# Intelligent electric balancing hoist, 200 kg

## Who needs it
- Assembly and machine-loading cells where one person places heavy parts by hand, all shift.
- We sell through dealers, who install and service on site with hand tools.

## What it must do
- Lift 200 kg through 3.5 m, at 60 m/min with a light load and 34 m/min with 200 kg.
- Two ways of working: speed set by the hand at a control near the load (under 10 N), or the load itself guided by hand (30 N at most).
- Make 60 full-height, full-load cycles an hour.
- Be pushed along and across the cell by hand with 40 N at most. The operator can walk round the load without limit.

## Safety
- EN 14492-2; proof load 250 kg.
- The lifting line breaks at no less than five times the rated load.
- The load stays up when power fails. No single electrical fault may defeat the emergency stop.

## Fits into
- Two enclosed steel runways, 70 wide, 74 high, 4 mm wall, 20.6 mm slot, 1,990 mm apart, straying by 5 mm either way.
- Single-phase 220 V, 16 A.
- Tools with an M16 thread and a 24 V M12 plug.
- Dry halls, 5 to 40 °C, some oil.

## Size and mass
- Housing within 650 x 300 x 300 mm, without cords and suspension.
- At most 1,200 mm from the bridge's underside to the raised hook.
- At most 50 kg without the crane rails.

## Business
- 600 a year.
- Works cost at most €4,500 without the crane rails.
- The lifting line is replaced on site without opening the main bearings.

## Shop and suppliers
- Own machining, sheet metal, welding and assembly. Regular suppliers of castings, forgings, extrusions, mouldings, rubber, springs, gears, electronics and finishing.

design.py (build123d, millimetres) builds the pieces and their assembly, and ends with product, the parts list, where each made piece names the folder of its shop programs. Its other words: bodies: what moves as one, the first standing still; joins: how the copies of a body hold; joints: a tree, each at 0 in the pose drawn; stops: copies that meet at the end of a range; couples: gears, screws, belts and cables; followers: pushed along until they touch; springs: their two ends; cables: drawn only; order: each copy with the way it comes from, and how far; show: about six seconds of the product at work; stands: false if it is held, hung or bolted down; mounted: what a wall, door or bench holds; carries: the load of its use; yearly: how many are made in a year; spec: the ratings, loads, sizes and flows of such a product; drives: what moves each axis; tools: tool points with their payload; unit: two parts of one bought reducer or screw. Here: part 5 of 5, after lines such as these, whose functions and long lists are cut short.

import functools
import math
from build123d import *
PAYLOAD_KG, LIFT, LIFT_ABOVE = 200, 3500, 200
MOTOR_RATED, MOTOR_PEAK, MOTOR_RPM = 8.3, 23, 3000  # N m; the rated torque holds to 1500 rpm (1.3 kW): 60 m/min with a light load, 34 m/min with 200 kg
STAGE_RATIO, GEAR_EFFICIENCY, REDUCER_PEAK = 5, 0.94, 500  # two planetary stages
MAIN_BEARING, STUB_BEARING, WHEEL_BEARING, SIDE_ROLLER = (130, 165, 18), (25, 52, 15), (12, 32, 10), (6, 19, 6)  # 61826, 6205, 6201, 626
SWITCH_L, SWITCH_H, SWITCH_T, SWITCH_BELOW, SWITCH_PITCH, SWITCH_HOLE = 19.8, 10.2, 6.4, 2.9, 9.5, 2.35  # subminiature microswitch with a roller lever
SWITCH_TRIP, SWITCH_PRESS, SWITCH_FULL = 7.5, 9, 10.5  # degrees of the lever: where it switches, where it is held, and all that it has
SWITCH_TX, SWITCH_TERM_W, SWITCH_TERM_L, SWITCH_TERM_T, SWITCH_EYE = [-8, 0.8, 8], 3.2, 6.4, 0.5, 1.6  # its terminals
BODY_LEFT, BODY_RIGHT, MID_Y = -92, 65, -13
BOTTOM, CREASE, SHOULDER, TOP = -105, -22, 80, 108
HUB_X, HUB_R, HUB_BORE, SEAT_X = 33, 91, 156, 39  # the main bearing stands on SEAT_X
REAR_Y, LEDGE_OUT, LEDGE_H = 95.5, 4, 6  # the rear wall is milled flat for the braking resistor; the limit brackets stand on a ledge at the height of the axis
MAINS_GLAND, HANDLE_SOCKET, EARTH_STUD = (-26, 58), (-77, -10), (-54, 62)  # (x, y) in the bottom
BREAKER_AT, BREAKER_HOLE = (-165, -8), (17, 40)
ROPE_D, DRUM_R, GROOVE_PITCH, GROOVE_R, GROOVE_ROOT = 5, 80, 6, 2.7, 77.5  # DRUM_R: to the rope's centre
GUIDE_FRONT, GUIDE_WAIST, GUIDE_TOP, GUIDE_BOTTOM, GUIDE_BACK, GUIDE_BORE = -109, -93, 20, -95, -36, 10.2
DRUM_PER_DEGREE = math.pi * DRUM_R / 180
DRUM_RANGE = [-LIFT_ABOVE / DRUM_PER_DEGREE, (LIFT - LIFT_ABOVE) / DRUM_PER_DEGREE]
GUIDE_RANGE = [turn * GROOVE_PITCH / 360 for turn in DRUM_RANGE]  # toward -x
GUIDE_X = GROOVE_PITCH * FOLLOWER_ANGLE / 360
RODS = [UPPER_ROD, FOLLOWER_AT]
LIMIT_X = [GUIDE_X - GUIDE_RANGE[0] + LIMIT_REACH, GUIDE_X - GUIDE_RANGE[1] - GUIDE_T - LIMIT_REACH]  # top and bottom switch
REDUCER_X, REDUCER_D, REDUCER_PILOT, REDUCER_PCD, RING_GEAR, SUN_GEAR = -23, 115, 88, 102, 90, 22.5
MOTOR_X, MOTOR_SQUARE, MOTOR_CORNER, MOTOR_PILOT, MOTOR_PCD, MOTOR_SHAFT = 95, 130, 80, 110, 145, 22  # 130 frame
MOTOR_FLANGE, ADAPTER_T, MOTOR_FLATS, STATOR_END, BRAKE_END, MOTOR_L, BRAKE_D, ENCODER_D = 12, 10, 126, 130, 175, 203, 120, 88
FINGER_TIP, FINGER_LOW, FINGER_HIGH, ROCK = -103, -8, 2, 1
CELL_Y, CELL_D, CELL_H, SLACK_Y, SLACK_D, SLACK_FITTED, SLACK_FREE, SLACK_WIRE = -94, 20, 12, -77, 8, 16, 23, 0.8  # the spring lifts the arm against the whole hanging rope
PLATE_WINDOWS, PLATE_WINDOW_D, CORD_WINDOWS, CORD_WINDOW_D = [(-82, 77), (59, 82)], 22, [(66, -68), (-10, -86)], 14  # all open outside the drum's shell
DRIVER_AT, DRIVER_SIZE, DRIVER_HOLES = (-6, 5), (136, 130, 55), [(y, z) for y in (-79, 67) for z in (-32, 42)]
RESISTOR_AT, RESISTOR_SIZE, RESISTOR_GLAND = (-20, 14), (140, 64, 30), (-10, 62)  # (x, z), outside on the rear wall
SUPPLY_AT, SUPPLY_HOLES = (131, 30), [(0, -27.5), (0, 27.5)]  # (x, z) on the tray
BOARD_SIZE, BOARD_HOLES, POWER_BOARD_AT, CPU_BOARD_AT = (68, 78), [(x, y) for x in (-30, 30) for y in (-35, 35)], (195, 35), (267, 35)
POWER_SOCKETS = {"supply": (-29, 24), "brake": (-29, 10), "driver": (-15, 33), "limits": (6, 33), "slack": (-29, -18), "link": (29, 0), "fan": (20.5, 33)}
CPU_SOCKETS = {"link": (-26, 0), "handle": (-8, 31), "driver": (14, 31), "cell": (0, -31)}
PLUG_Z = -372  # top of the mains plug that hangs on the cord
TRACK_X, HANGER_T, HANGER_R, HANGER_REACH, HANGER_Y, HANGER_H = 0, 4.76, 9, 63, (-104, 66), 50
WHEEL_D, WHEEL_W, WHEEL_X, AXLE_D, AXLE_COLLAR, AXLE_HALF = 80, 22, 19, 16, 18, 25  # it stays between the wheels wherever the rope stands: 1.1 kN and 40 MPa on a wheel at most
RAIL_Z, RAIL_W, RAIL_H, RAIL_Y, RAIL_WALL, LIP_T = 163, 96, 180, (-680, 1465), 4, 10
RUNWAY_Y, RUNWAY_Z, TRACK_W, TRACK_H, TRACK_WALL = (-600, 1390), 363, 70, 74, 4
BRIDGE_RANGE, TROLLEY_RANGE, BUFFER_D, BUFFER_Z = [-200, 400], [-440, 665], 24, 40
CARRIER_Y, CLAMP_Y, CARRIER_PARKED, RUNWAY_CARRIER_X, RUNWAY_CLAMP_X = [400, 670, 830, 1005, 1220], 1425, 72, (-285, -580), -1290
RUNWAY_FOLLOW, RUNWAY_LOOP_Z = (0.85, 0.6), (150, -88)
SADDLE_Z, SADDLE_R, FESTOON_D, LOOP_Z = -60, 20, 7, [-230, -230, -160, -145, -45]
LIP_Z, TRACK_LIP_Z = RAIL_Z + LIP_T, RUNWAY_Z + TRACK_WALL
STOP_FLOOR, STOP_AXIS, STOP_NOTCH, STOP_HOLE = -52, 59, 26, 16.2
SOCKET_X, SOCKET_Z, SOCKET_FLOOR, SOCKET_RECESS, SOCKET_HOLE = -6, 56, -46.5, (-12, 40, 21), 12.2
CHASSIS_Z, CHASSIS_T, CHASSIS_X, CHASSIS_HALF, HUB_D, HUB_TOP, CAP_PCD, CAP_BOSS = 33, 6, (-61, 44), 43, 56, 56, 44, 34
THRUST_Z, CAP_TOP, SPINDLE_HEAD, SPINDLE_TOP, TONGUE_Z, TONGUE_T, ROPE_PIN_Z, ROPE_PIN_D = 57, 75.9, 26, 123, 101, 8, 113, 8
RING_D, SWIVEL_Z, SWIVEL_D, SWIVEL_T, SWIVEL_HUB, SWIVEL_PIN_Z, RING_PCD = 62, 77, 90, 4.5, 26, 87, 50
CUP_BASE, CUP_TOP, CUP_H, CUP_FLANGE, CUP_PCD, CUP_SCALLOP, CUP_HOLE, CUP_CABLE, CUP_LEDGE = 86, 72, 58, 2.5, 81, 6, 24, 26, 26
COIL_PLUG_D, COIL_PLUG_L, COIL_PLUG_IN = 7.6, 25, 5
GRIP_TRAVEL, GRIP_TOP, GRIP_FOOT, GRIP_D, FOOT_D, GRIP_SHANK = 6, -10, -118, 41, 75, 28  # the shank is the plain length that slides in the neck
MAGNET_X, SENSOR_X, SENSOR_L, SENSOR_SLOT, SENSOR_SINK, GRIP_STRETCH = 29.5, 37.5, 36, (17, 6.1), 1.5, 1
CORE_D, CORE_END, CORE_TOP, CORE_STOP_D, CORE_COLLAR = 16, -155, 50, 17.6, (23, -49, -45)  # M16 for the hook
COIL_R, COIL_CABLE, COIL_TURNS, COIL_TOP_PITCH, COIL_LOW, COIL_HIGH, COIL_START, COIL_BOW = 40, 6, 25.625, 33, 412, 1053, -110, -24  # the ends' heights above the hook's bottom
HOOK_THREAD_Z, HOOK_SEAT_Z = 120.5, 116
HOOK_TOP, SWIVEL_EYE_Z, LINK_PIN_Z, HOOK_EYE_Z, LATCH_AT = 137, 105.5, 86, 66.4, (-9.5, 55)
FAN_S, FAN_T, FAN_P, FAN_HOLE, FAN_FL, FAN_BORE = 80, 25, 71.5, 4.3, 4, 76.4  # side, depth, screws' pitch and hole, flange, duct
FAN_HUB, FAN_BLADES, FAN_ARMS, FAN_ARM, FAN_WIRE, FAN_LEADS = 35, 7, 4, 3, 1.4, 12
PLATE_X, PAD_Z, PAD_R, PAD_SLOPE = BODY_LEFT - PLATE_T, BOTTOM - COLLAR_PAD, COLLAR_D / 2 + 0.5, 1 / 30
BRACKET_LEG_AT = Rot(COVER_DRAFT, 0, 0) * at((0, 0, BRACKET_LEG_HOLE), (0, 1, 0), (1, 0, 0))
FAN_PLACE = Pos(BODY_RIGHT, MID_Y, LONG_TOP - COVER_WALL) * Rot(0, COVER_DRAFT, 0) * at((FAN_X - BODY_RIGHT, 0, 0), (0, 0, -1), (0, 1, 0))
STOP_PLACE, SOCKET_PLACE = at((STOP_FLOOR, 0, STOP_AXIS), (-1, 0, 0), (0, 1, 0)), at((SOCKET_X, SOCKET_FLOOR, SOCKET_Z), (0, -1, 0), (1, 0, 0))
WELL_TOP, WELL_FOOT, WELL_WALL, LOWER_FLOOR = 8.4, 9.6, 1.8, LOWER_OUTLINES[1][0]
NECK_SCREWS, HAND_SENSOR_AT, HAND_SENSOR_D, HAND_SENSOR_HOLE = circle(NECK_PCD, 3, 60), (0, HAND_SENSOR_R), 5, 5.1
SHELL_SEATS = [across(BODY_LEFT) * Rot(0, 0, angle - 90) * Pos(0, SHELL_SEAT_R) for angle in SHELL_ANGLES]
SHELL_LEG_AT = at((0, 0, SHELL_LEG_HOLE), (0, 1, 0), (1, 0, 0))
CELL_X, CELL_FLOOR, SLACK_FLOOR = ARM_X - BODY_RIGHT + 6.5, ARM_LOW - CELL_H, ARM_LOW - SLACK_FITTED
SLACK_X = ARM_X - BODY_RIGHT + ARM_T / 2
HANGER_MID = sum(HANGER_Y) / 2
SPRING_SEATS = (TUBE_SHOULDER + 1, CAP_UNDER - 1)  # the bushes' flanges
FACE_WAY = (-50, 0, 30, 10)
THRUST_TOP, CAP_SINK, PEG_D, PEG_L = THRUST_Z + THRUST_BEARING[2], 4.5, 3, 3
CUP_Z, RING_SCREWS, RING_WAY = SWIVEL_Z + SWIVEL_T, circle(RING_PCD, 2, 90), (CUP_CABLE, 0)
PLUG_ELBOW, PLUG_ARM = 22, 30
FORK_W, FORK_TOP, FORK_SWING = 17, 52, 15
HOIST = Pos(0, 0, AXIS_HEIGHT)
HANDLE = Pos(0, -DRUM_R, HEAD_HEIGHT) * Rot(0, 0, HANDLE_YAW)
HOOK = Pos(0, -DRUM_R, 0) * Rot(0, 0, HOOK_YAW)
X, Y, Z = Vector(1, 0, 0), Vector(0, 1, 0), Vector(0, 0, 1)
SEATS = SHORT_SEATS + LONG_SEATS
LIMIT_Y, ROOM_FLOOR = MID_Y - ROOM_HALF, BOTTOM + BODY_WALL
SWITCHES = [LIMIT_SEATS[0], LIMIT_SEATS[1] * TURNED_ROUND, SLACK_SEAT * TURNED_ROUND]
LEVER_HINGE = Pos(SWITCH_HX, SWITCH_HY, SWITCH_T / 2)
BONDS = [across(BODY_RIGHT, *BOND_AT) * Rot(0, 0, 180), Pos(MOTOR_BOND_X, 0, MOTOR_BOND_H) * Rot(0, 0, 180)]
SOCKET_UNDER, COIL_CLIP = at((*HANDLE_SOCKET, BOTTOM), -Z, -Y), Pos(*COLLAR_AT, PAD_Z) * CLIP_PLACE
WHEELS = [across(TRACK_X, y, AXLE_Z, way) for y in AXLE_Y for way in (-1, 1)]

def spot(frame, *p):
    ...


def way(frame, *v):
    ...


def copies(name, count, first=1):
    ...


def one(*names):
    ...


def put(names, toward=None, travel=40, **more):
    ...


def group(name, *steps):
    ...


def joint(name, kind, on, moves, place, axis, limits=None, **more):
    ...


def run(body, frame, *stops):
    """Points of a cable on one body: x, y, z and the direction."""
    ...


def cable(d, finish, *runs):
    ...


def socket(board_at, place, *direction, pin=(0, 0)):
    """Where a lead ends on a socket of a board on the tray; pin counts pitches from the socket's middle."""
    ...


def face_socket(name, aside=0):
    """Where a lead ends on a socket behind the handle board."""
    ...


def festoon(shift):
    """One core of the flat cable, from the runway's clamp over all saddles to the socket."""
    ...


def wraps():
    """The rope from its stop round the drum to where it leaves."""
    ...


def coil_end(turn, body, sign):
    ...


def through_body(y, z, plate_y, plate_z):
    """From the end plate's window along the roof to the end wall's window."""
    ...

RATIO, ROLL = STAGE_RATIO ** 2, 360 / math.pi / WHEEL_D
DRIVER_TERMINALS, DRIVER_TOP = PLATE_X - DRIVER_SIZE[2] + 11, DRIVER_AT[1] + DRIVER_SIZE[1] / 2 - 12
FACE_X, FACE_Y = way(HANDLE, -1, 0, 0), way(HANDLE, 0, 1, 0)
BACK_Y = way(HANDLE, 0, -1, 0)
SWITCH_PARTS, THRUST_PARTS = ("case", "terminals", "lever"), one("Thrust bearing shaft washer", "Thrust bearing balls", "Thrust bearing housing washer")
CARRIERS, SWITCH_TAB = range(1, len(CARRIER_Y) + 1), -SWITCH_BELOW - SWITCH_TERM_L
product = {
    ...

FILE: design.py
    # The screws of reducer, motor, arm, drum, rope keeper, guide, drum shell, hanger, side rollers, core and swivel cap go in with thread locker, which no join names
    "joins": [
        *[[f"Axle-{k}", "Trolley plate-1", "press"] for k in (1, 2)],
        *[[f"Wheel bearing outer-{k}", f"Wheel-{k}", "press"] for k in range(1, 5)],
        *[[nut, bracket, "press"] for nut, bracket in zip(copies("Clinch nut", 12), copies("Cover bracket", 8) + copies("Shell bracket", 4))],
        *[[name, "Tray-1", "press"] for name in copies("Board standoff", 8)],
        *[[name, "Upper shell-1", "press"] for name in copies("Shell insert", 4)],  # knurled, and pressed in hot
        *[[name, "Centre body-1", "press"] for name in ("Stop dowel-1", "Block dowel-1", "Plate dowel-1", "Plate dowel-2", "Wall bush-1", "Wall bush-2")],
        *[[*one(a, b), how] for a, b, how in (
            ("Main bearing inner", "Drive sleeve", "press"), ("Arm dowel", "Drive sleeve", "press"), ("Drum dowel", "Reducer output", "press"), ("Stub bearing inner", "Stub axle", "press"),
            ("Load cell", "Cell block", "glue"), ("Breaker", "Short cover", "snap"),
            ("Bridge cable clamp", "Bridge rail", "clamp"), ("Swivel bush", "Swivel cap", "press"), ("Coil relief", "Coil cup", "snap"), ("Edge strip", "Tray", "clamp"), ("Swivel pin", "Swivel plate", "press"),
            ("Coil plug", "Slip ring rotor", "press"), ("Coil clip", "Coiled cable", "clamp"), ("Grip guide pin", "Chassis", "press"), ("Grip bush", "Grip sleeve", "press"), ("Grip magnet", "Grip cap", "glue"),
            ("Hand sensor", "Neck", "glue"), ("Display", "Handle board", "solder"))],
        ["Grip-1", "Grip sleeve-1", "press"],  # the rubber is stretched on by hand
        ["Runway cable clamp-1", "Runway-2", "clamp"], ["Grip bush-2", "Grip cap-1", "press"],
        *[[name, "End plate-1", "press"] for name in copies("Cable bush", 2) + copies("Cord bush", 2)],
    ],
    "joints": [
        # Bridge and trolley are pushed by hand. Their ranges are those of the lengths of rail drawn; in a hall they are metres longer
        joint("bridge", "slide", "runways", "bridge", spot(HOIST, TRACK_X, RUNWAY_Y[1], TRACK_LIP_Z), X, BRIDGE_RANGE),
        joint("trolley", "slide", "bridge", "hoist", spot(HOIST, TRACK_X, HANGER_MID, LIP_Z), Y, TROLLEY_RANGE),
        *[joint(f"wheel {k}", "hinge", "hoist", f"wheel {k}", spot(HOIST * place, 0, 0, AXLE_HALF + WHEEL_BEARING[2] / 2), X) for k, place in enumerate(WHEELS, 1)],
        *[joint(f"carrier {k}", "slide", "bridge", f"carrier {k}", spot(HOIST, TRACK_X, y, LIP_Z), Y, [end * (CLAMP_Y - (6 - k) * CARRIER_PARKED - y) / TROLLEY_RANGE[1] for end in TROLLEY_RANGE]) for k, y in zip(CARRIERS, CARRIER_Y)],
        *[joint(f"runway carrier {k}", "slide", "runways", f"runway carrier {k}", spot(HOIST, x, RUNWAY_Y[1], TRACK_LIP_Z), X, [share * end for end in BRIDGE_RANGE]) for k, x, share in zip((1, 2), RUNWAY_CARRIER_X, RUNWAY_FOLLOW)],
        joint("plug", "hinge", "hoist", "plug", spot(HOIST, *MAINS_GLAND, PLUG_Z), Z, slack=True),  # it hangs on its cord and swings any way
        joint("rock", "hinge", "hoist", "drive", spot(HOIST, SEAT_X + MAIN_BEARING[2] / 2, 0, 0), X, [-ROCK, 0], holds_by="load"),
        joint("drum", "hinge", "drive", "drum", spot(HOIST, REDUCER_X, 0, 0), X, DRUM_RANGE),  # the controller's range, with the final limit switches just beyond it
        joint("first stage", "hinge", "drive", "first stage", spot(HOIST, REDUCER_X + 56, 0, 0), X),
        joint("rotor", "hinge", "drive", "rotor", spot(HOIST, MOTOR_X, 0, 0), X),
        joint("fan", "hinge", "hoist", "fan", spot(HOIST * FAN_PLACE, 0, 0, FAN_ARM), way(FAN_PLACE, 0, 0, 1)),
        joint("guide", "slide", "hoist", "guide", spot(HOIST, GUIDE_X, *RODS[0]), -X, GUIDE_RANGE),
        *[joint(name, "hinge", "hoist", name, spot(HOIST * place * LEVER_HINGE, 0, 0, 0), way(place, 0, 0, -1), [-pressed, SWITCH_FULL - pressed])
          for name, place, pressed in zip(("top limit", "bottom limit", "slack switch"), SWITCHES, (0, 0, SWITCH_PRESS))],
        joint("lift", "cord", "guide", "rope end", spot(HOIST, 0, -DRUM_R, GUIDE_BOTTOM), -Z, [-LIFT_ABOVE, LIFT - LIFT_ABOVE]),
        joint("rope pin", "hinge", "rope end", "swivel", spot(HANDLE, 0, 0, ROPE_PIN_Z), FACE_Y, [-FORK_SWING, FORK_SWING], holds_by="load"),
        joint("handle swivel", "hinge", "swivel", "handle", spot(HANDLE, 0, 0, THRUST_TOP), Z),
        joint("thrust balls", "hinge", "handle", "thrust balls", spot(HANDLE, 0, 0, THRUST_TOP), Z),
        joint("grip", "slide", "handle", "grip", spot(HANDLE, 0, 0, CORE_COLLAR[1]), Z, [-GRIP_TRAVEL, GRIP_TRAVEL]),
        joint("stop button", "slide", "handle", "stop button", spot(HANDLE * STOP_PLACE, 0, 0, 0), way(HANDLE, 1, 0, 0), [0, 3]),  # it latches, and is twisted to let go
        joint("hook swivel", "hinge", "handle", "hook", spot(HOOK, 0, 0, HOOK_SEAT_Z), Z),
        joint("latch", "hinge", "hook", "latch", spot(HOOK, LATCH_AT[0], 0, LATCH_AT[1]), way(HOOK, 0, -1, 0), [0, 40], holds_by="hand"),  # the bought hook's own spring shuts it
    ],
    "stops": [
        *[{"joint": "bridge", "at": end, "between": ["End truck-1", f"Buffer-{k}"]} for k, end in zip((3, 4), BRIDGE_RANGE)],
        *[{"joint": "trolley", "at": end, "between": ["Trolley plate-1", f"Rail buffer-{k}"]} for k, end in enumerate(TROLLEY_RANGE, 1)],
        {"joint": "rock", "at": 0, "between": one("Reaction arm", "Load cell")},
        {"joint": "rock", "at": -ROCK, "between": one("Reaction arm", "Stop dowel")},
        {"joint": "grip", "at": GRIP_TRAVEL, "between": one("Grip bush", "Core")},
        {"joint": "grip", "at": -GRIP_TRAVEL, "between": ["Grip bush-2", "Core-1"]},
    ],
    "couples": [
        {"follows": "first stage", "drive": "drum", "ratio": STAGE_RATIO, "between": one("Reducer first stage", "Reducer output"), "unit": True},
        {"follows": "rotor", "drive": "first stage", "ratio": STAGE_RATIO, "between": one("Reducer input", "Reducer first stage"), "unit": True},
        {"follows": "guide", "drive": "drum", "ratio": GROOVE_PITCH / 360, "between": one("Groove follower", "Drum")},
        {"follows": "lift", "drive": "drum", "ratio": DRUM_PER_DEGREE, "drum": "Drum-1"},
        *[{"follows": f"carrier {k}", "drive": "trolley", "ratio": (CLAMP_Y - (6 - k) * CARRIER_PARKED - y) / TROLLEY_RANGE[1], "cable": True} for k, y in zip(CARRIERS, CARRIER_Y)],
        *[{"follows": f"runway carrier {k}", "drive": "bridge", "ratio": share, "cable": True} for k, share in enumerate(RUNWAY_FOLLOW, 1)],
    ],
    "followers": [
        {"joint": "top limit", "between": one("Switch lever", "Left guide"), "toward": -1},
        {"joint": "bottom limit", "between": ["Switch lever-2", "Left guide-1"], "toward": -1},
        {"joint": "slack switch", "between": ["Switch lever-3", "Slack striker-1"], "toward": -1},
    ],
    "springs": [
        {"copy": "Coiled cable-1", "from": ["hoist", [0, -DRUM_R, COIL_HIGH]], "to": ["swivel", [0, -DRUM_R, COIL_LOW]]},  # it hangs in its clip, stretches as a spring does, and carries no load
        {"copy": "Slack spring-1", "from": ["hoist", spot(HOIST, BODY_RIGHT + SLACK_X, SLACK_Y, SLACK_FLOOR)], "to": ["drive", spot(HOIST, BODY_RIGHT + SLACK_X, SLACK_Y, SLACK_FLOOR + SLACK_FITTED)]},
        {"copy": "Lower grip spring-1", "from": ["grip", spot(HANDLE, 0, 0, SPRING_SEATS[0])], "to": ["handle", spot(HANDLE, 0, 0, CORE_COLLAR[1])]},
        {"copy": "Upper grip spring-1", "from": ["handle", spot(HANDLE, 0, 0, CORE_COLLAR[2])], "to": ["grip", spot(HANDLE, 0, 0, SPRING_SEATS[1])]},
    ],
    # The speed is that with a light load; the driver holds the power to 1.3 kW, which lifts 200 kg at 405 degrees a second.
    "drives": [{"joint": "drum", "by": one("Motor stator", "Motor rotor"), "rated": round(MOTOR_RATED * RATIO * GEAR_EFFICIENCY), "peak": min(REDUCER_PEAK, MOTOR_PEAK * RATIO * GEAR_EFFICIENCY), "speed": MOTOR_RPM * 6 / RATIO, "brake": True}],
    "tools": [{"on": "Hook-1", "at": spot(HOOK, 0, 0, 13), "payload_kg": PAYLOAD_KG}],
    "carries": [{"on": ["Hook-1"], "newtons": round(PAYLOAD_KG * 9.81)}],
    # Rails: 220 V AC, 11 A while the rated load is lifted (16 A breaker) from the festoon through plug, cord and breaker to the servo driver and the 24 V supply.
    #        24 V, 1.1 A from the supply to the power board: brake 0.42 A, three relays 0.07 A, fan 0.1 A, logic and handle 0.06 A, tool socket 0.3 A. 5 V is made on the processor board and on the handle board.
    # Earth: the cord's core ends on the body's stud; driver, supply and motor have a core each in their leads, and a strap bonds the rocking motor, and with it drum, rope and hook, to the body.
    # Motor: driver U V W and earth, 10 A and 28 A peak, by the 8 mm cable. Braking resistor and its cut-out: the driver's chopper and alarm input, by one lead. Encoder: the driver's input, by the screened 5 mm cable.
    # Emergency stop: two closed contacts, one to 24 V and one to 0 V, feed the force-guided relays K1 and K2 through handle board, slip ring, coiled cable and link; a short between the two shorts the supply, and both drop.
    #        Each relay feeds one of the driver's safe torque off inputs, and the processor reads each one's back contact before it starts.
    # Brake: relay K3, by the 4 mm lead. It lifts only while K1, K2 and the driver's own brake output are on, so a stop, a limit or a tripped driver shuts it without the processor.
    #        K1 also has a contact in the brake's 24 V wire and K2 one in its 0 V wire, so a stop shuts the brake even if K3 sticks.
    # Limit switches: their closed contacts lie in K1's coil, behind a watchdog that drops it when the processor stands still; their open contacts bar that direction at the driver, which may then be backed off.
    # Slack switch (held closed): through power board and link to the processor, which ramps the empty hook down at 1.2 m/s2 at most, so that the rotor's inertia doesn't lift the arm.
    # Fan: the power board's fan socket. Load cell: the converter on the processor board. Driver commands: RS-485 from the processor board.
    # Grip sensor, hand sensor, keys, lamps, display and tool socket: the handle board, which sends RS-485 through slip ring and coiled cable to the processor board. The coiled cable has a plug at each end.
    "cables": [
        cable(ROPE_D, "stainless steel", wraps()),  # 5 mm stainless wire rope, 16 kN
        cable(ROPE_D, "stainless steel", run("guide", HOIST, (0, -DRUM_R, 0, 0, 0, -1), (0, -DRUM_R, GUIDE_BOTTOM, 0, 0, -1)), run("rope end", HANDLE, (0, 0, ROPE_PIN_Z + FORK_TOP, 0, 0, -1))),
        *[cable(FESTOON_D, "#d8c23a plastic", festoon(k * FESTOON_D)) for k in (-1, 0, 1)],
        cable(8, "black rubber", run("plug", HOIST, (*MAINS_GLAND, PLUG_Z, 0, 0, 1)), run("hoist", HOIST, (*MAINS_GLAND, BOTTOM - 24, 0, 0, 1), (*MAINS_GLAND, ROOM_FLOOR, 0, 0, 1), (-56, 65, -68, -1, 0.1, 0),  # cord 3 x 1.5 mm2
                                     (BODY_LEFT + 6, *CORD_WINDOWS[0], -1, 0, 0), (PLATE_X - 4, *CORD_WINDOWS[0], -1, 0, 0), (-142, 66, -71, -1, 0, -0.15), (-175, 34, -80, 0, -1, -0.25), (BREAKER_AT[0], BREAKER_AT[1] + 20, -86, 0.6, -1, -0.2))),
        cable(2.6, "green plastic", run("hoist", HOIST, (*MAINS_GLAND, ROOM_FLOOR - 1, 0, 0, 1), (-22, 47, -88, 0.2, -1, 0), (-31, 39, -92, -1, 0.1, -0.35), (EARTH_STUD[0] + 10, EARTH_STUD[1] - 10, ROOM_FLOOR + 2, -1, 1, 0))),  # earth
        cable(5, "brown plastic", run("hoist", HOIST, (BREAKER_AT[0], BREAKER_AT[1] - 20, -86, 0, -1, 0), (-172, -52, -85, 0, -1, 0), (-154, -70, -82, 1, 0, 0.2), (-136, -52, -78, 0, 1, 0.2),  # breaker to driver, with slack to wire the breaker outside its hole
                                      (DRIVER_TERMINALS + 3, -20, 2 * DRIVER_AT[1] - DRIVER_TOP, 0, 0, 1))),
        cable(8, "orange plastic", run("hoist", HOIST, (DRIVER_TERMINALS - 3, 42, DRIVER_TOP, 0, 0, 1), *through_body(54.5, 79.5, 62, 84), (130, 38, 78, 1, -0.4, -0.1)), run("drive", HOIST, (MOTOR_X + 89, 23, 72, 1, 0, 0))),  # motor
        cable(5, "grey plastic", run("hoist", HOIST, (DRIVER_TERMINALS, 30, DRIVER_TOP, 0, 0, 1), *through_body(49, 85, 54, 86), (112, 10, 88, 0.2, -1, 0), (120, -66, 89, 0, -1, 0), (120, -86, SUPPLY_AT[1] + 37, 0, 0, -1))),  # 220 V to the supply
        cable(3, "green plastic", run("hoist", HOIST * BONDS[0], (14, 0, 2, 1, 0, 0)), run("hoist", HOIST, (78, -18, 88, 1, 0, -0.4)), run("drive", HOIST * BONDS[1], (14, 0, 2, -1, 0, 0))),  # earth strap
        cable(4, "white plastic", run("hoist", HOIST, (DRIVER_TERMINALS, 49, DRIVER_TOP, 0, 0, 1), (PLATE_X - 28, 50, 76, 1, 0.15, 0.1), (PLATE_X - 2, 57, 76, 1, 0, 0), (BODY_LEFT + 12, 57, 76, 1, 0, 0), (-30, 69, 63, 1, 0.1, -0.1),  # resistor
                                      *[(RESISTOR_GLAND[0], REAR_Y + y, RESISTOR_GLAND[1], 0, 1, 0) for y in (-9, 18)], (8, 130, 62, 1, 0, 0), (54, 116, 44, 0, -0.3, -1), (RESISTOR_AT[0] + RESISTOR_SIZE[0] / 2 - 13, 108, 26, -1, 0, 0))),
        cable(5, "black rubber", run("hoist", HOIST, (DRIVER_TERMINALS, -40, DRIVER_TOP, 0, 0, 1), *through_body(-45.4, 90.5, -77, 80), (170, -32, 78, 1, 0.1, -0.15), (262, -26, 62, 1, 0, -0.15)),  # encoder
              run("drive", HOIST, (MOTOR_X + BRAKE_END + 13, -9, 54, 0, 1, -0.1))),
        cable(4, "violet plastic", run("hoist", HOIST, (DRIVER_TERMINALS, -50, DRIVER_TOP, 0, 0, 1), *through_body(-46.2, 84.5, -78, 73.5), (170, -58, 86, 1, -0.1, 0.05), (245, -72, 88.5, 1, -0.3, 0), socket(CPU_BOARD_AT, CPU_SOCKETS["driver"], 0.5, 0.2, -1))),  # commands
        cable(4, "yellow plastic", run("hoist", HOIST, (DRIVER_TERMINALS, -58, DRIVER_TOP, 0, 0, 1), *through_body(-50.5, 93.6, -83, 83), (135, -66, 92, 1, -0.4, 0), socket(POWER_BOARD_AT, POWER_SOCKETS["driver"], 0.5, 0.2, -1))),  # safe torque off, brake output, limits
        cable(COIL_CABLE, "black rubber", coil_end(COIL_TURNS, "hoist", 1), run("hoist", HOIST, (30, -100, -143, -0.73, -0.68, 0.04), (-19, -114.5, -140, -1, 0.18, 0.06), (-62, -82, -133, -0.45, 0.9, 0.12)),  # the coil's tail
              run("hoist", HOIST * SOCKET_UNDER, (PLUG_ARM, 0, PLUG_ELBOW, -1, 0, 0), (0, 0, PLUG_ELBOW, -1, 0, 0))),
        cable(4, "black rubber", run("hoist", HOIST, (*HANDLE_SOCKET, BOTTOM + 4, 0, 0, 1), (BODY_LEFT + 3, HANDLE_SOCKET[1], -89, -1, 0, 0), (PLATE_X - 1, HANDLE_SOCKET[1], -89, -1, 0, 0), (-114, -28, -86, 0, -1, 0.1), (-114, -84, -54, 0, -0.5, 1),  # handle's lead
                                     (-116, -94, 55, 0, 0.1, 1), *through_body(-55.2, 90.4, -87.5, 78.5), (150, -62, 89, 1, -0.1, 0), (215, -72, 89, 1, -0.3, 0), socket(CPU_BOARD_AT, CPU_SOCKETS["handle"], 0.8, 0, -1))),
        *[cable(1.4, "white plastic", run("hoist", HOIST * SWITCHES[k], (tab, SWITCH_TAB, SWITCH_T / 2, 0, -1, 0)),  # limits
                run("hoist", HOIST, (LIMIT_X[k] + 10, -88 + 2 * n, 66 + 2 * k, 0.5, 1, 0.5), (HUB_X - 8, y, z, 1, 0.1, 0), (HUB_X + 12, y, z, 1, 0, 0), (BODY_RIGHT + 4, y, z, 1, 0, 0), (118, -71 + 2 * n, 88 + 2 * k, 1, -0.4, 0), (170, -86 - 2 * n, 80 + 2 * k, 1, -0.1, -0.2),
                    socket(POWER_BOARD_AT, POWER_SOCKETS["limits"], 0.5, 0.6, -1, pin=(3 * k + n - 2.5, 0))))
          for k in (0, 1) for n, tab in enumerate(SWITCH_TX) for y, z in [(-54.2 + 1.6 * n, 83.6 + 1.8 * k)]],
        *[cable(FAN_WIRE, finish, run("hoist", HOIST * FAN_PLACE, (n * FAN_WIRE, -FAN_S / 2 - FAN_LEADS, FAN_WIRE / 2, 0, -1, 0)),  # fan, with a loop that lets it be plugged in while the long cover is drawn back
                run("hoist", HOIST, (226, -11 + 2 * n, 92, -1, 0.3, -0.2), (150, 20 + 2 * n, 90, -1, 0, 0), (128 - 2 * n, 2, 90, 0, -1, 0), (150, -16 - 2 * n, 90, 1, 0, 0), (176, -16 - 2 * n, 90, 1, 0, 0),
                    (196 - 2 * n, -36, 91, 0, -1, 0), (196 - 2 * n, -60, 92, 0.3, -1, 0), (208 - 2 * n, -84, 86, 0.4, -0.6, -1),
                    socket(POWER_BOARD_AT, POWER_SOCKETS["fan"], 0.2, 0.3, -1, pin=(-n, 0)))) for n, finish in ((0.5, "red plastic"), (-0.5, "black plastic"))],
        *[cable(2, finish, run("hoist", HOIST, (x, -86, SUPPLY_AT[1] + 37, 0, 0, 1), (157, -90, 79, 1, -0.3, 0), socket(POWER_BOARD_AT, POWER_SOCKETS["supply"], 0.3, 1, -0.5, pin=(0, n)))) for x, n, finish in ((149.7, -0.5, "red plastic"), (142, 0.5, "black plastic"))],  # 24 V
        cable(4, "black rubber", run("hoist", HOIST, socket(POWER_BOARD_AT, POWER_SOCKETS["brake"], -0.3, -0.5, 1), (164, -88, 76, 0, 0.3, 1), (160, -62, 93, 0, 1, 0), (158, -5, 78, 0.2, 1, -0.2)), run("drive", HOIST, (MOTOR_X + 89, 14, 72, 1, 0, 0))),  # brake
        cable(2, "grey plastic", run("hoist", HOIST, socket(POWER_BOARD_AT, POWER_SOCKETS["link"], 0, -1, 0), (232.5, -94, POWER_BOARD_AT[1], 1, 0, 0), socket(CPU_BOARD_AT, CPU_SOCKETS["link"], 0, 1, 0))),  # ribbon between the boards
        cable(2.5, "black rubber", run("hoist", HOIST, (BODY_RIGHT + CELL_X + CELL_D / 2, CELL_Y - 2, CELL_FLOOR + 6, 1, -0.2, 0), (101, -99, 30, 0, 0, -1), (102, -96, -4, 0, 0.1, -1), (120, -90, -15, 1, 0, 0), (240, -94, -4, 1, 0, 0.15), socket(CPU_BOARD_AT, CPU_SOCKETS["cell"], 0.5, 1, 0.2))),  # load cell
        *[cable(1.4, "white plastic", run("hoist", HOIST * SWITCHES[2], (tab, SWITCH_TAB + 2, (SWITCH_T - SWITCH_TERM_W) / 2, 0, 0, -1)),
                run("hoist", HOIST, (96, -94 - 2 * n, -33, 1, -0.1, 0), (146, -90 - 2 * n, -20, 1, 0, 0.4), socket(POWER_BOARD_AT, POWER_SOCKETS["slack"], 0.2, 1, 0.5, pin=(0, n - 0.5)))) for n, tab in enumerate(SWITCH_TX[:2])],  # slack switch
        cable(COIL_CABLE, "black rubber", coil_end(0, "swivel", -1), run("swivel", HANDLE, (38, -26, 146, 0.6, 1, 0.2), (38, -2, 135, -0.6, 0.5, -0.8), (CUP_CABLE, 0, CUP_Z + CUP_LEDGE + 3, 0, 0, -1),  # coil to slip ring
                                                                          (*RING_WAY, SWIVEL_Z - COIL_PLUG_IN + 1, 0, 0, -1))),
        *[cable(2.4, finish, run("handle", HANDLE, (-22 - k, k - 21, THRUST_TOP, -0.3, 0, -1), (-39, k - 14, 51, -1, 0.4, -0.8), (FACE_WAY[0] + 3, k - 11, CHASSIS_Z + 2, -0.1, 0, -1), face_socket("ring", k - 1.5)))
          for k, finish in ((0, "red plastic"), (3, "grey plastic"))],  # slip ring to handle board
        # The leads of stop and tool socket drop through the chassis as the upper shell is lowered, and are plugged in from below.
        *[cable(1.8, "red plastic", run("handle", HANDLE, (STOP_FLOOR + 14, 2 * side, STOP_AXIS + 2 * side, 1, 0.5, 0), (-31, 13, STOP_AXIS - 4 + 2 * side, 0, 1, -0.6), (-39, 20 + side, 46, -1, 0, -0.5), (FACE_WAY[0] + 2, 10 + side, CHASSIS_Z + 3, 0, 0, -1),
                                        face_socket("stop", 1.25 * side))) for side in (-1, 1)],  # the stop's two channels

        cable(2, "grey plastic", run("handle", HANDLE, (SOCKET_X, SOCKET_FLOOR + 15, SOCKET_Z, -1, 0.2, -0.3), (-29, -21, 47, -0.8, 1, -0.1), (-41, -6, 46, -1, 0.6, -0.4), (FACE_WAY[0] + 2, -2, CHASSIS_Z + 3, -0.1, 0, -1), face_socket("tool"))),  # tool socket
        cable(2, "grey plastic", run("handle", HANDLE, (SENSOR_X, -5, 27, 0, -1, 0), (20, -21, 27, -1, 0, 0), (-30, -20, 24, -1, 0.2, -0.1), face_socket("grip"))),  # grip sensor
        cable(2, "grey plastic", run("handle", HANDLE, (*HAND_SENSOR_AT, LOWER_FLOOR + 6, 0, 0, 1), (-16, 24, 8, -1, -0.3, 0.2), face_socket("hand"))),  # hand sensor
    ],
    "order": [
        group("drive",
              put("Drive sleeve-1"), put("Arm dowel-1", X), put("Reaction arm-1", X), put(copies("Arm screw", 6), X), put("Slack striker-1", -Z), put("Striker nut-1", Z, 15),
              put(one("Reducer case", "Reducer output", "Reducer first stage", "Reducer input"), X, 140), put(copies("Reducer screw", 6), -X), put("Drum dowel-1", -X),
              put(one("Motor case", "Motor stator", "Motor rotor", "Motor brake", "Motor encoder"), X, 60), put(copies("Motor screw", 4), X, 200), put("Earth terminal-3", Z), put("Bond screw-2", Z)),
        group("guide", put("Right guide-1"), put("Groove follower-1", -X), put("Left guide-1", -X), put(copies("Guide screw", 2), -X)),
        # The rope comes with stop and fork swaged on: the stop goes up through collar, wear ring and body into the drum, the guide's halves close round the rope, and the hoist winds it on
        group("drum", put("Drum-1"), put("Rope stop-1", -X), put("Keeper washer-1", -X), put("Keeper screw-1", -X), put("@guide", (0, -1, -1))),
        *[group(name, put(f"Limit bracket-{k}"), put(copies("Limit spacer", 2, 2 * k - 1), Y), put([f"Switch {part}-{k}" for part in SWITCH_PARTS], Y), put(copies("Limit switch screw", 2, 2 * k - 1), Y))
          for k, name in enumerate(("top limit", "bottom limit"), 1)],
        *[group(f"bracket {k}", put(f"Cover bracket-{k}"), put(f"Clinch nut-{k}", way(seat * BRACKET_LEG_AT, 0, 0, -1), 6)) for k, seat in enumerate(SEATS, 1)],
        *[group(f"shell bracket {k}", put(f"Shell bracket-{k}"), put(f"Clinch nut-{k + 8}", way(seat * SHELL_LEG_AT, 0, 0, -1), 6)) for k, seat in enumerate(SHELL_SEATS, 1)],
        group("end plate",
              put("End plate-1"), put(copies("Cable bush", 2) + copies("Cord bush", 2), X), put("Bearing housing-1", X), put(copies("Housing screw", 4), X), put("Servo driver-1", -X), put(copies("Driver screw", 4), -X, 70),
              *[put(f"@bracket {k}", -X, 70) for k in (1, 2, 3, 4)], put(copies("Bracket screw", 4), -X, 70), *[put(f"@shell bracket {k}", X) for k in (1, 2, 3, 4)], put(copies("Bracket screw", 4, 9), X),
              put("Drum shell-1", X), *[put(f"Drum shell screw-{k}", way(seat * SHELL_LEG_AT, 0, 0, 1), 15) for k, seat in enumerate(SHELL_SEATS, 1)]),
        group("long cover", put("Long cover-1"), put(one("Fan frame", "Fan rotor", "Fan leads"), -X, 290), put(copies("Fan screw", 4), way(FAN_PLACE, 0, 0, -1), 20)),
        group("tray",
              put("Tray-1"), put("Edge strip-1", Z), put(copies("Board standoff", 8), Y), put(one("Power supply", "Supply terminal cover"), -Y), put(copies("Supply washer", 2), Y), put(copies("Supply screw", 2), Y), put(one("Power board", "Processor board"), -Y), put(copies("Board screw", 8), -Y)),
        group("hoist",
              put("Centre body-1"), put(one("Main bearing outer", "Main bearing inner"), X), put("Bore circlip-1", X), put("Stop dowel-1", X), put(copies("Wall bush", 2), X), put(copies("Plate dowel", 2), -X),
              put(one("Mains gland", "Handle socket", "Earth stud"), -Z), *[put(name, path=[[0, 0, 30], [-60, 0, 0]]) for name in one("Earth terminal", "Earth nut")],
              *[put(f"@bracket {k}", X) for k in (5, 6, 7, 8)], put(copies("Bracket screw", 4, 5), X), put("Earth terminal-2", X), put("Bond screw-1", X),
              put(one("Braking resistor", "Resistor gland"), Y), put(copies("Resistor screw", 4), Y),
              put(copies("Switch spacer", 2), X), put([f"Switch {part}-3" for part in SWITCH_PARTS], X), put(copies("Slack switch screw", 2), X), put(copies("Tray post", 2), X),
              put("@drive", X, 130), put("Sleeve circlip-1", -X, 140),
              group("cell", put("Cell block-1"), put(one("Load cell", "Slack spring"), Z)), put("@cell", -Y, 50), put("Block dowel-1", X), put(copies("Block screw", 2), X),
              put("@top limit", -X, 130), put("Limit bracket screw-1", -Y), put(copies("Guide rod", 2), -X, 150), put("@drum", -X, 140),  # the rods stand in the casting, and carry the guide as the drum goes in
              put("Stub axle-1", -X, 60), put(copies("Drum screw", 8), -X, 70), put(one("Stub bearing inner", "Stub bearing outer"), -X), put("Stub circlip-1", -X),
              put("@bottom limit", -X, 70), put("Limit bracket screw-2", -Y), put("@end plate", -X, 140), put(copies("Plate screw", 4), -X, 70),
              put("@tray", X, 220), put(copies("Tray screw", 2), X, 220),
              put("Wear ring-1", -Z), put("Collar-1", -Z), put(copies("Collar screw", 3), -Z, 50),
              put("@long cover", X, 260), put("Short cover-1", -X, 90), put("Breaker-1", -Z),
              *[put(f"Cover screw-{k}", way(seat * BRACKET_LEG_AT, 0, 0, 1), 15) for k, seat in enumerate(SEATS, 1)],
              put(copies("Hanger angle", 2), Z), put(copies("Hanger screw", 4), Z, 60)),
        group("grip",
              put("Grip sleeve-1"), put("Grip bush-1", Z, 120), put("Lower grip spring-1", Z, 110), put("Core-1", Z, 180), put("Upper grip spring-1", Z, 100),
              group("grip cap", put("Grip cap-1"), put("Grip bush-2", -Z), put("Grip magnet-1", Z)), put("@grip cap", Z, 70), put("Grip cap screw-1", BACK_Y), put("Grip cap screw-2", FACE_Y)),
        group("lower shell", put("Lower shell-1"), put("Neck-1", -Z), put(copies("Neck screw", 3) + one("Hand sensor"), Z, 60)),
        group("upper shell",
              put("Upper shell-1"), put(copies("Shell insert", 4), -Z), put(one("Emergency stop body", "Emergency stop head"), FACE_X), put("Emergency stop nut-1", way(HANDLE, 1, 0, 0), 20),
              put("Tool socket-1", BACK_Y), put("Tool socket nut-1", FACE_Y, 15)),
        group("swivel", put("Spindle-1"), put(THRUST_PARTS, Z, 80), put("Swivel cap-1", Z, 80), put("Swivel bush-1", Z, 70)),
        # The fork is on the rope, which is passed through coiled cable and coil cup before the handle is pinned to it
        group("handle",
              put("Chassis-1"), put("@grip", -Z), put("Core set screw-1", FACE_Y, 50), put("Grip guide pin-1", -Z, 60), put("Grip sensor-1", -Z, 50), put("Sensor screw-1", Z),
              put("@swivel", Z), put(copies("Swivel cap screw", 4), Z, 80), put(one("Slip ring stator", "Slip ring rotor"), Z, 60),
              put("Handle board-1", FACE_X), put("Display-1", FACE_X), put(copies("Handle board screw", 2), FACE_X),
              put("Band-1", Z, 130), put("@upper shell", Z, 100), put("@lower shell", -Z, 190), put(copies("Shell screw", 4), -Z, 70), put("Grip-1", -Z, 150),
              put("Swivel plate-1", Z, 60), put("Swivel pin-1", FACE_Y), put(copies("Slip ring screw", 2), Z, 50),
              put("Rope fork-1", Z), put("Rope pin-1", BACK_Y), put("Rope pin circlip-1", FACE_Y), put("Coil plug-1", Z, 50), put("Coil cup-1", Z, 100), put(copies("Cup screw", 4), Z, 70), put("Coil relief-1", Z, 50),
              put("Lock nut-1", -Z), put(one("Hook swivel body", "Hook swivel eye", "Upper link half", "Lower link half", "Link pin", "Hook", "Hook latch"), -Z)),
        *[group(f"wheel {k}", put(f"Wheel-{k}"), put([f"Wheel bearing outer-{k}", f"Wheel bearing inner-{k}"], X * (-1) ** k), put(f"Wheel circlip-{k}", X * (-1) ** k)) for k in range(1, 5)],
        group("trolley",
              put("Trolley plate-1"), put(copies("Axle", 2), -X, 60), *[step for k in range(1, 5) for step in (put(f"@wheel {k}", X * (-1) ** k), put(f"Axle circlip-{k}", X * (-1) ** k))],
              put(copies("Roller washer", 2), -Z), put(copies("Side roller", 2), -Z), put(copies("Roller screw", 2), -Z),
              put("Counter spacer-1", -X), put("Counter roller-1", -X), put("Counter screw-1", -X, 90), put("Counter spacer-2", X), put("Counter roller-2", X), put("Counter nut-1", X)),
        group("bridge",
              put("Bridge rail-1"), put(copies("Rail spacer", 4), X, 110), put(one("End truck", "Floating end truck"), Z, 70), put(copies("Truck bolt", 4), X, 130), put(copies("Crane nut", 4, 7), -X),
              put("Rail buffer-2", Y, 700), put("Rail stop bolt-2", X, 120), put("Crane nut-6", -X),
              *[put(f"Festoon carrier-{k}", Y, RAIL_Y[1] - y + 40) for k, y in zip(CARRIERS, CARRIER_Y)], put("Bridge cable clamp-1", Y, 70),
              put("@trolley", -Y, 840), put("Rail buffer-1", -Y, 80), put("Rail stop bolt-1", X, 120), put("Crane nut-5", -X)),
        put(copies("Runway", 2)), put("@bridge", X, 1100), put("Runway carrier-1", -X, 1130), put("Runway carrier-2", -X, 830),
        put(["Buffer-1", "Buffer-3"], -X, 980), put(["Buffer-2", "Buffer-4"], X, 200), put(copies("Runway stop bolt", 4), Y, 100), put(copies("Crane nut", 4), -Y), put("Runway cable clamp-1", -X, 110),
        put("@hoist", -Z, 60), put(copies("Hanger pin", 2), -X), put(copies("Pin circlip", 2), X),
        put(one("Mains plug", "Mains coupling ring", "Mains socket"), -Z), put("Coiled cable-1", in_place="threaded"),
        put("Coil clip-1", way(COIL_CLIP, 0, -1, 0), 30), put("Clip screw-1", way(COIL_CLIP, 0, 0, 1), 15), put("Handle plug-1", -Z, 20), put("@handle", -Z, 80),
    ],
    "show": [
        {"move": {"grip": -GRIP_TRAVEL}, "seconds": 0.3},
        {"move": {"drum": 1300}, "seconds": 1.8},
        {"move": {"grip": 0, "latch": 40, "hook swivel": 90}, "seconds": 0.5},
        {"move": {"grip": GRIP_TRAVEL, "latch": 0}, "seconds": 0.3},
        {"move": {"drum": 150}, "seconds": 1.6},
        {"move": {"grip": 0, "trolley": 500, **{f"wheel {k}": -500 * ROLL for k in range(1, 5)}, "bridge": 300, "handle swivel": 150}, "seconds": 1.5},
        {"move": {"drum": 0, "trolley": 0, **{f"wheel {k}": 0 for k in range(1, 5)}, "bridge": 0, "handle swivel": 0, "hook swivel": 0}, "seconds": 1.5},
    ],
    "spec": {"grams": 126000, "volts": 220, "watts": 1300},
    "stands": False,
    "mounted": copies("Runway", 2),
}
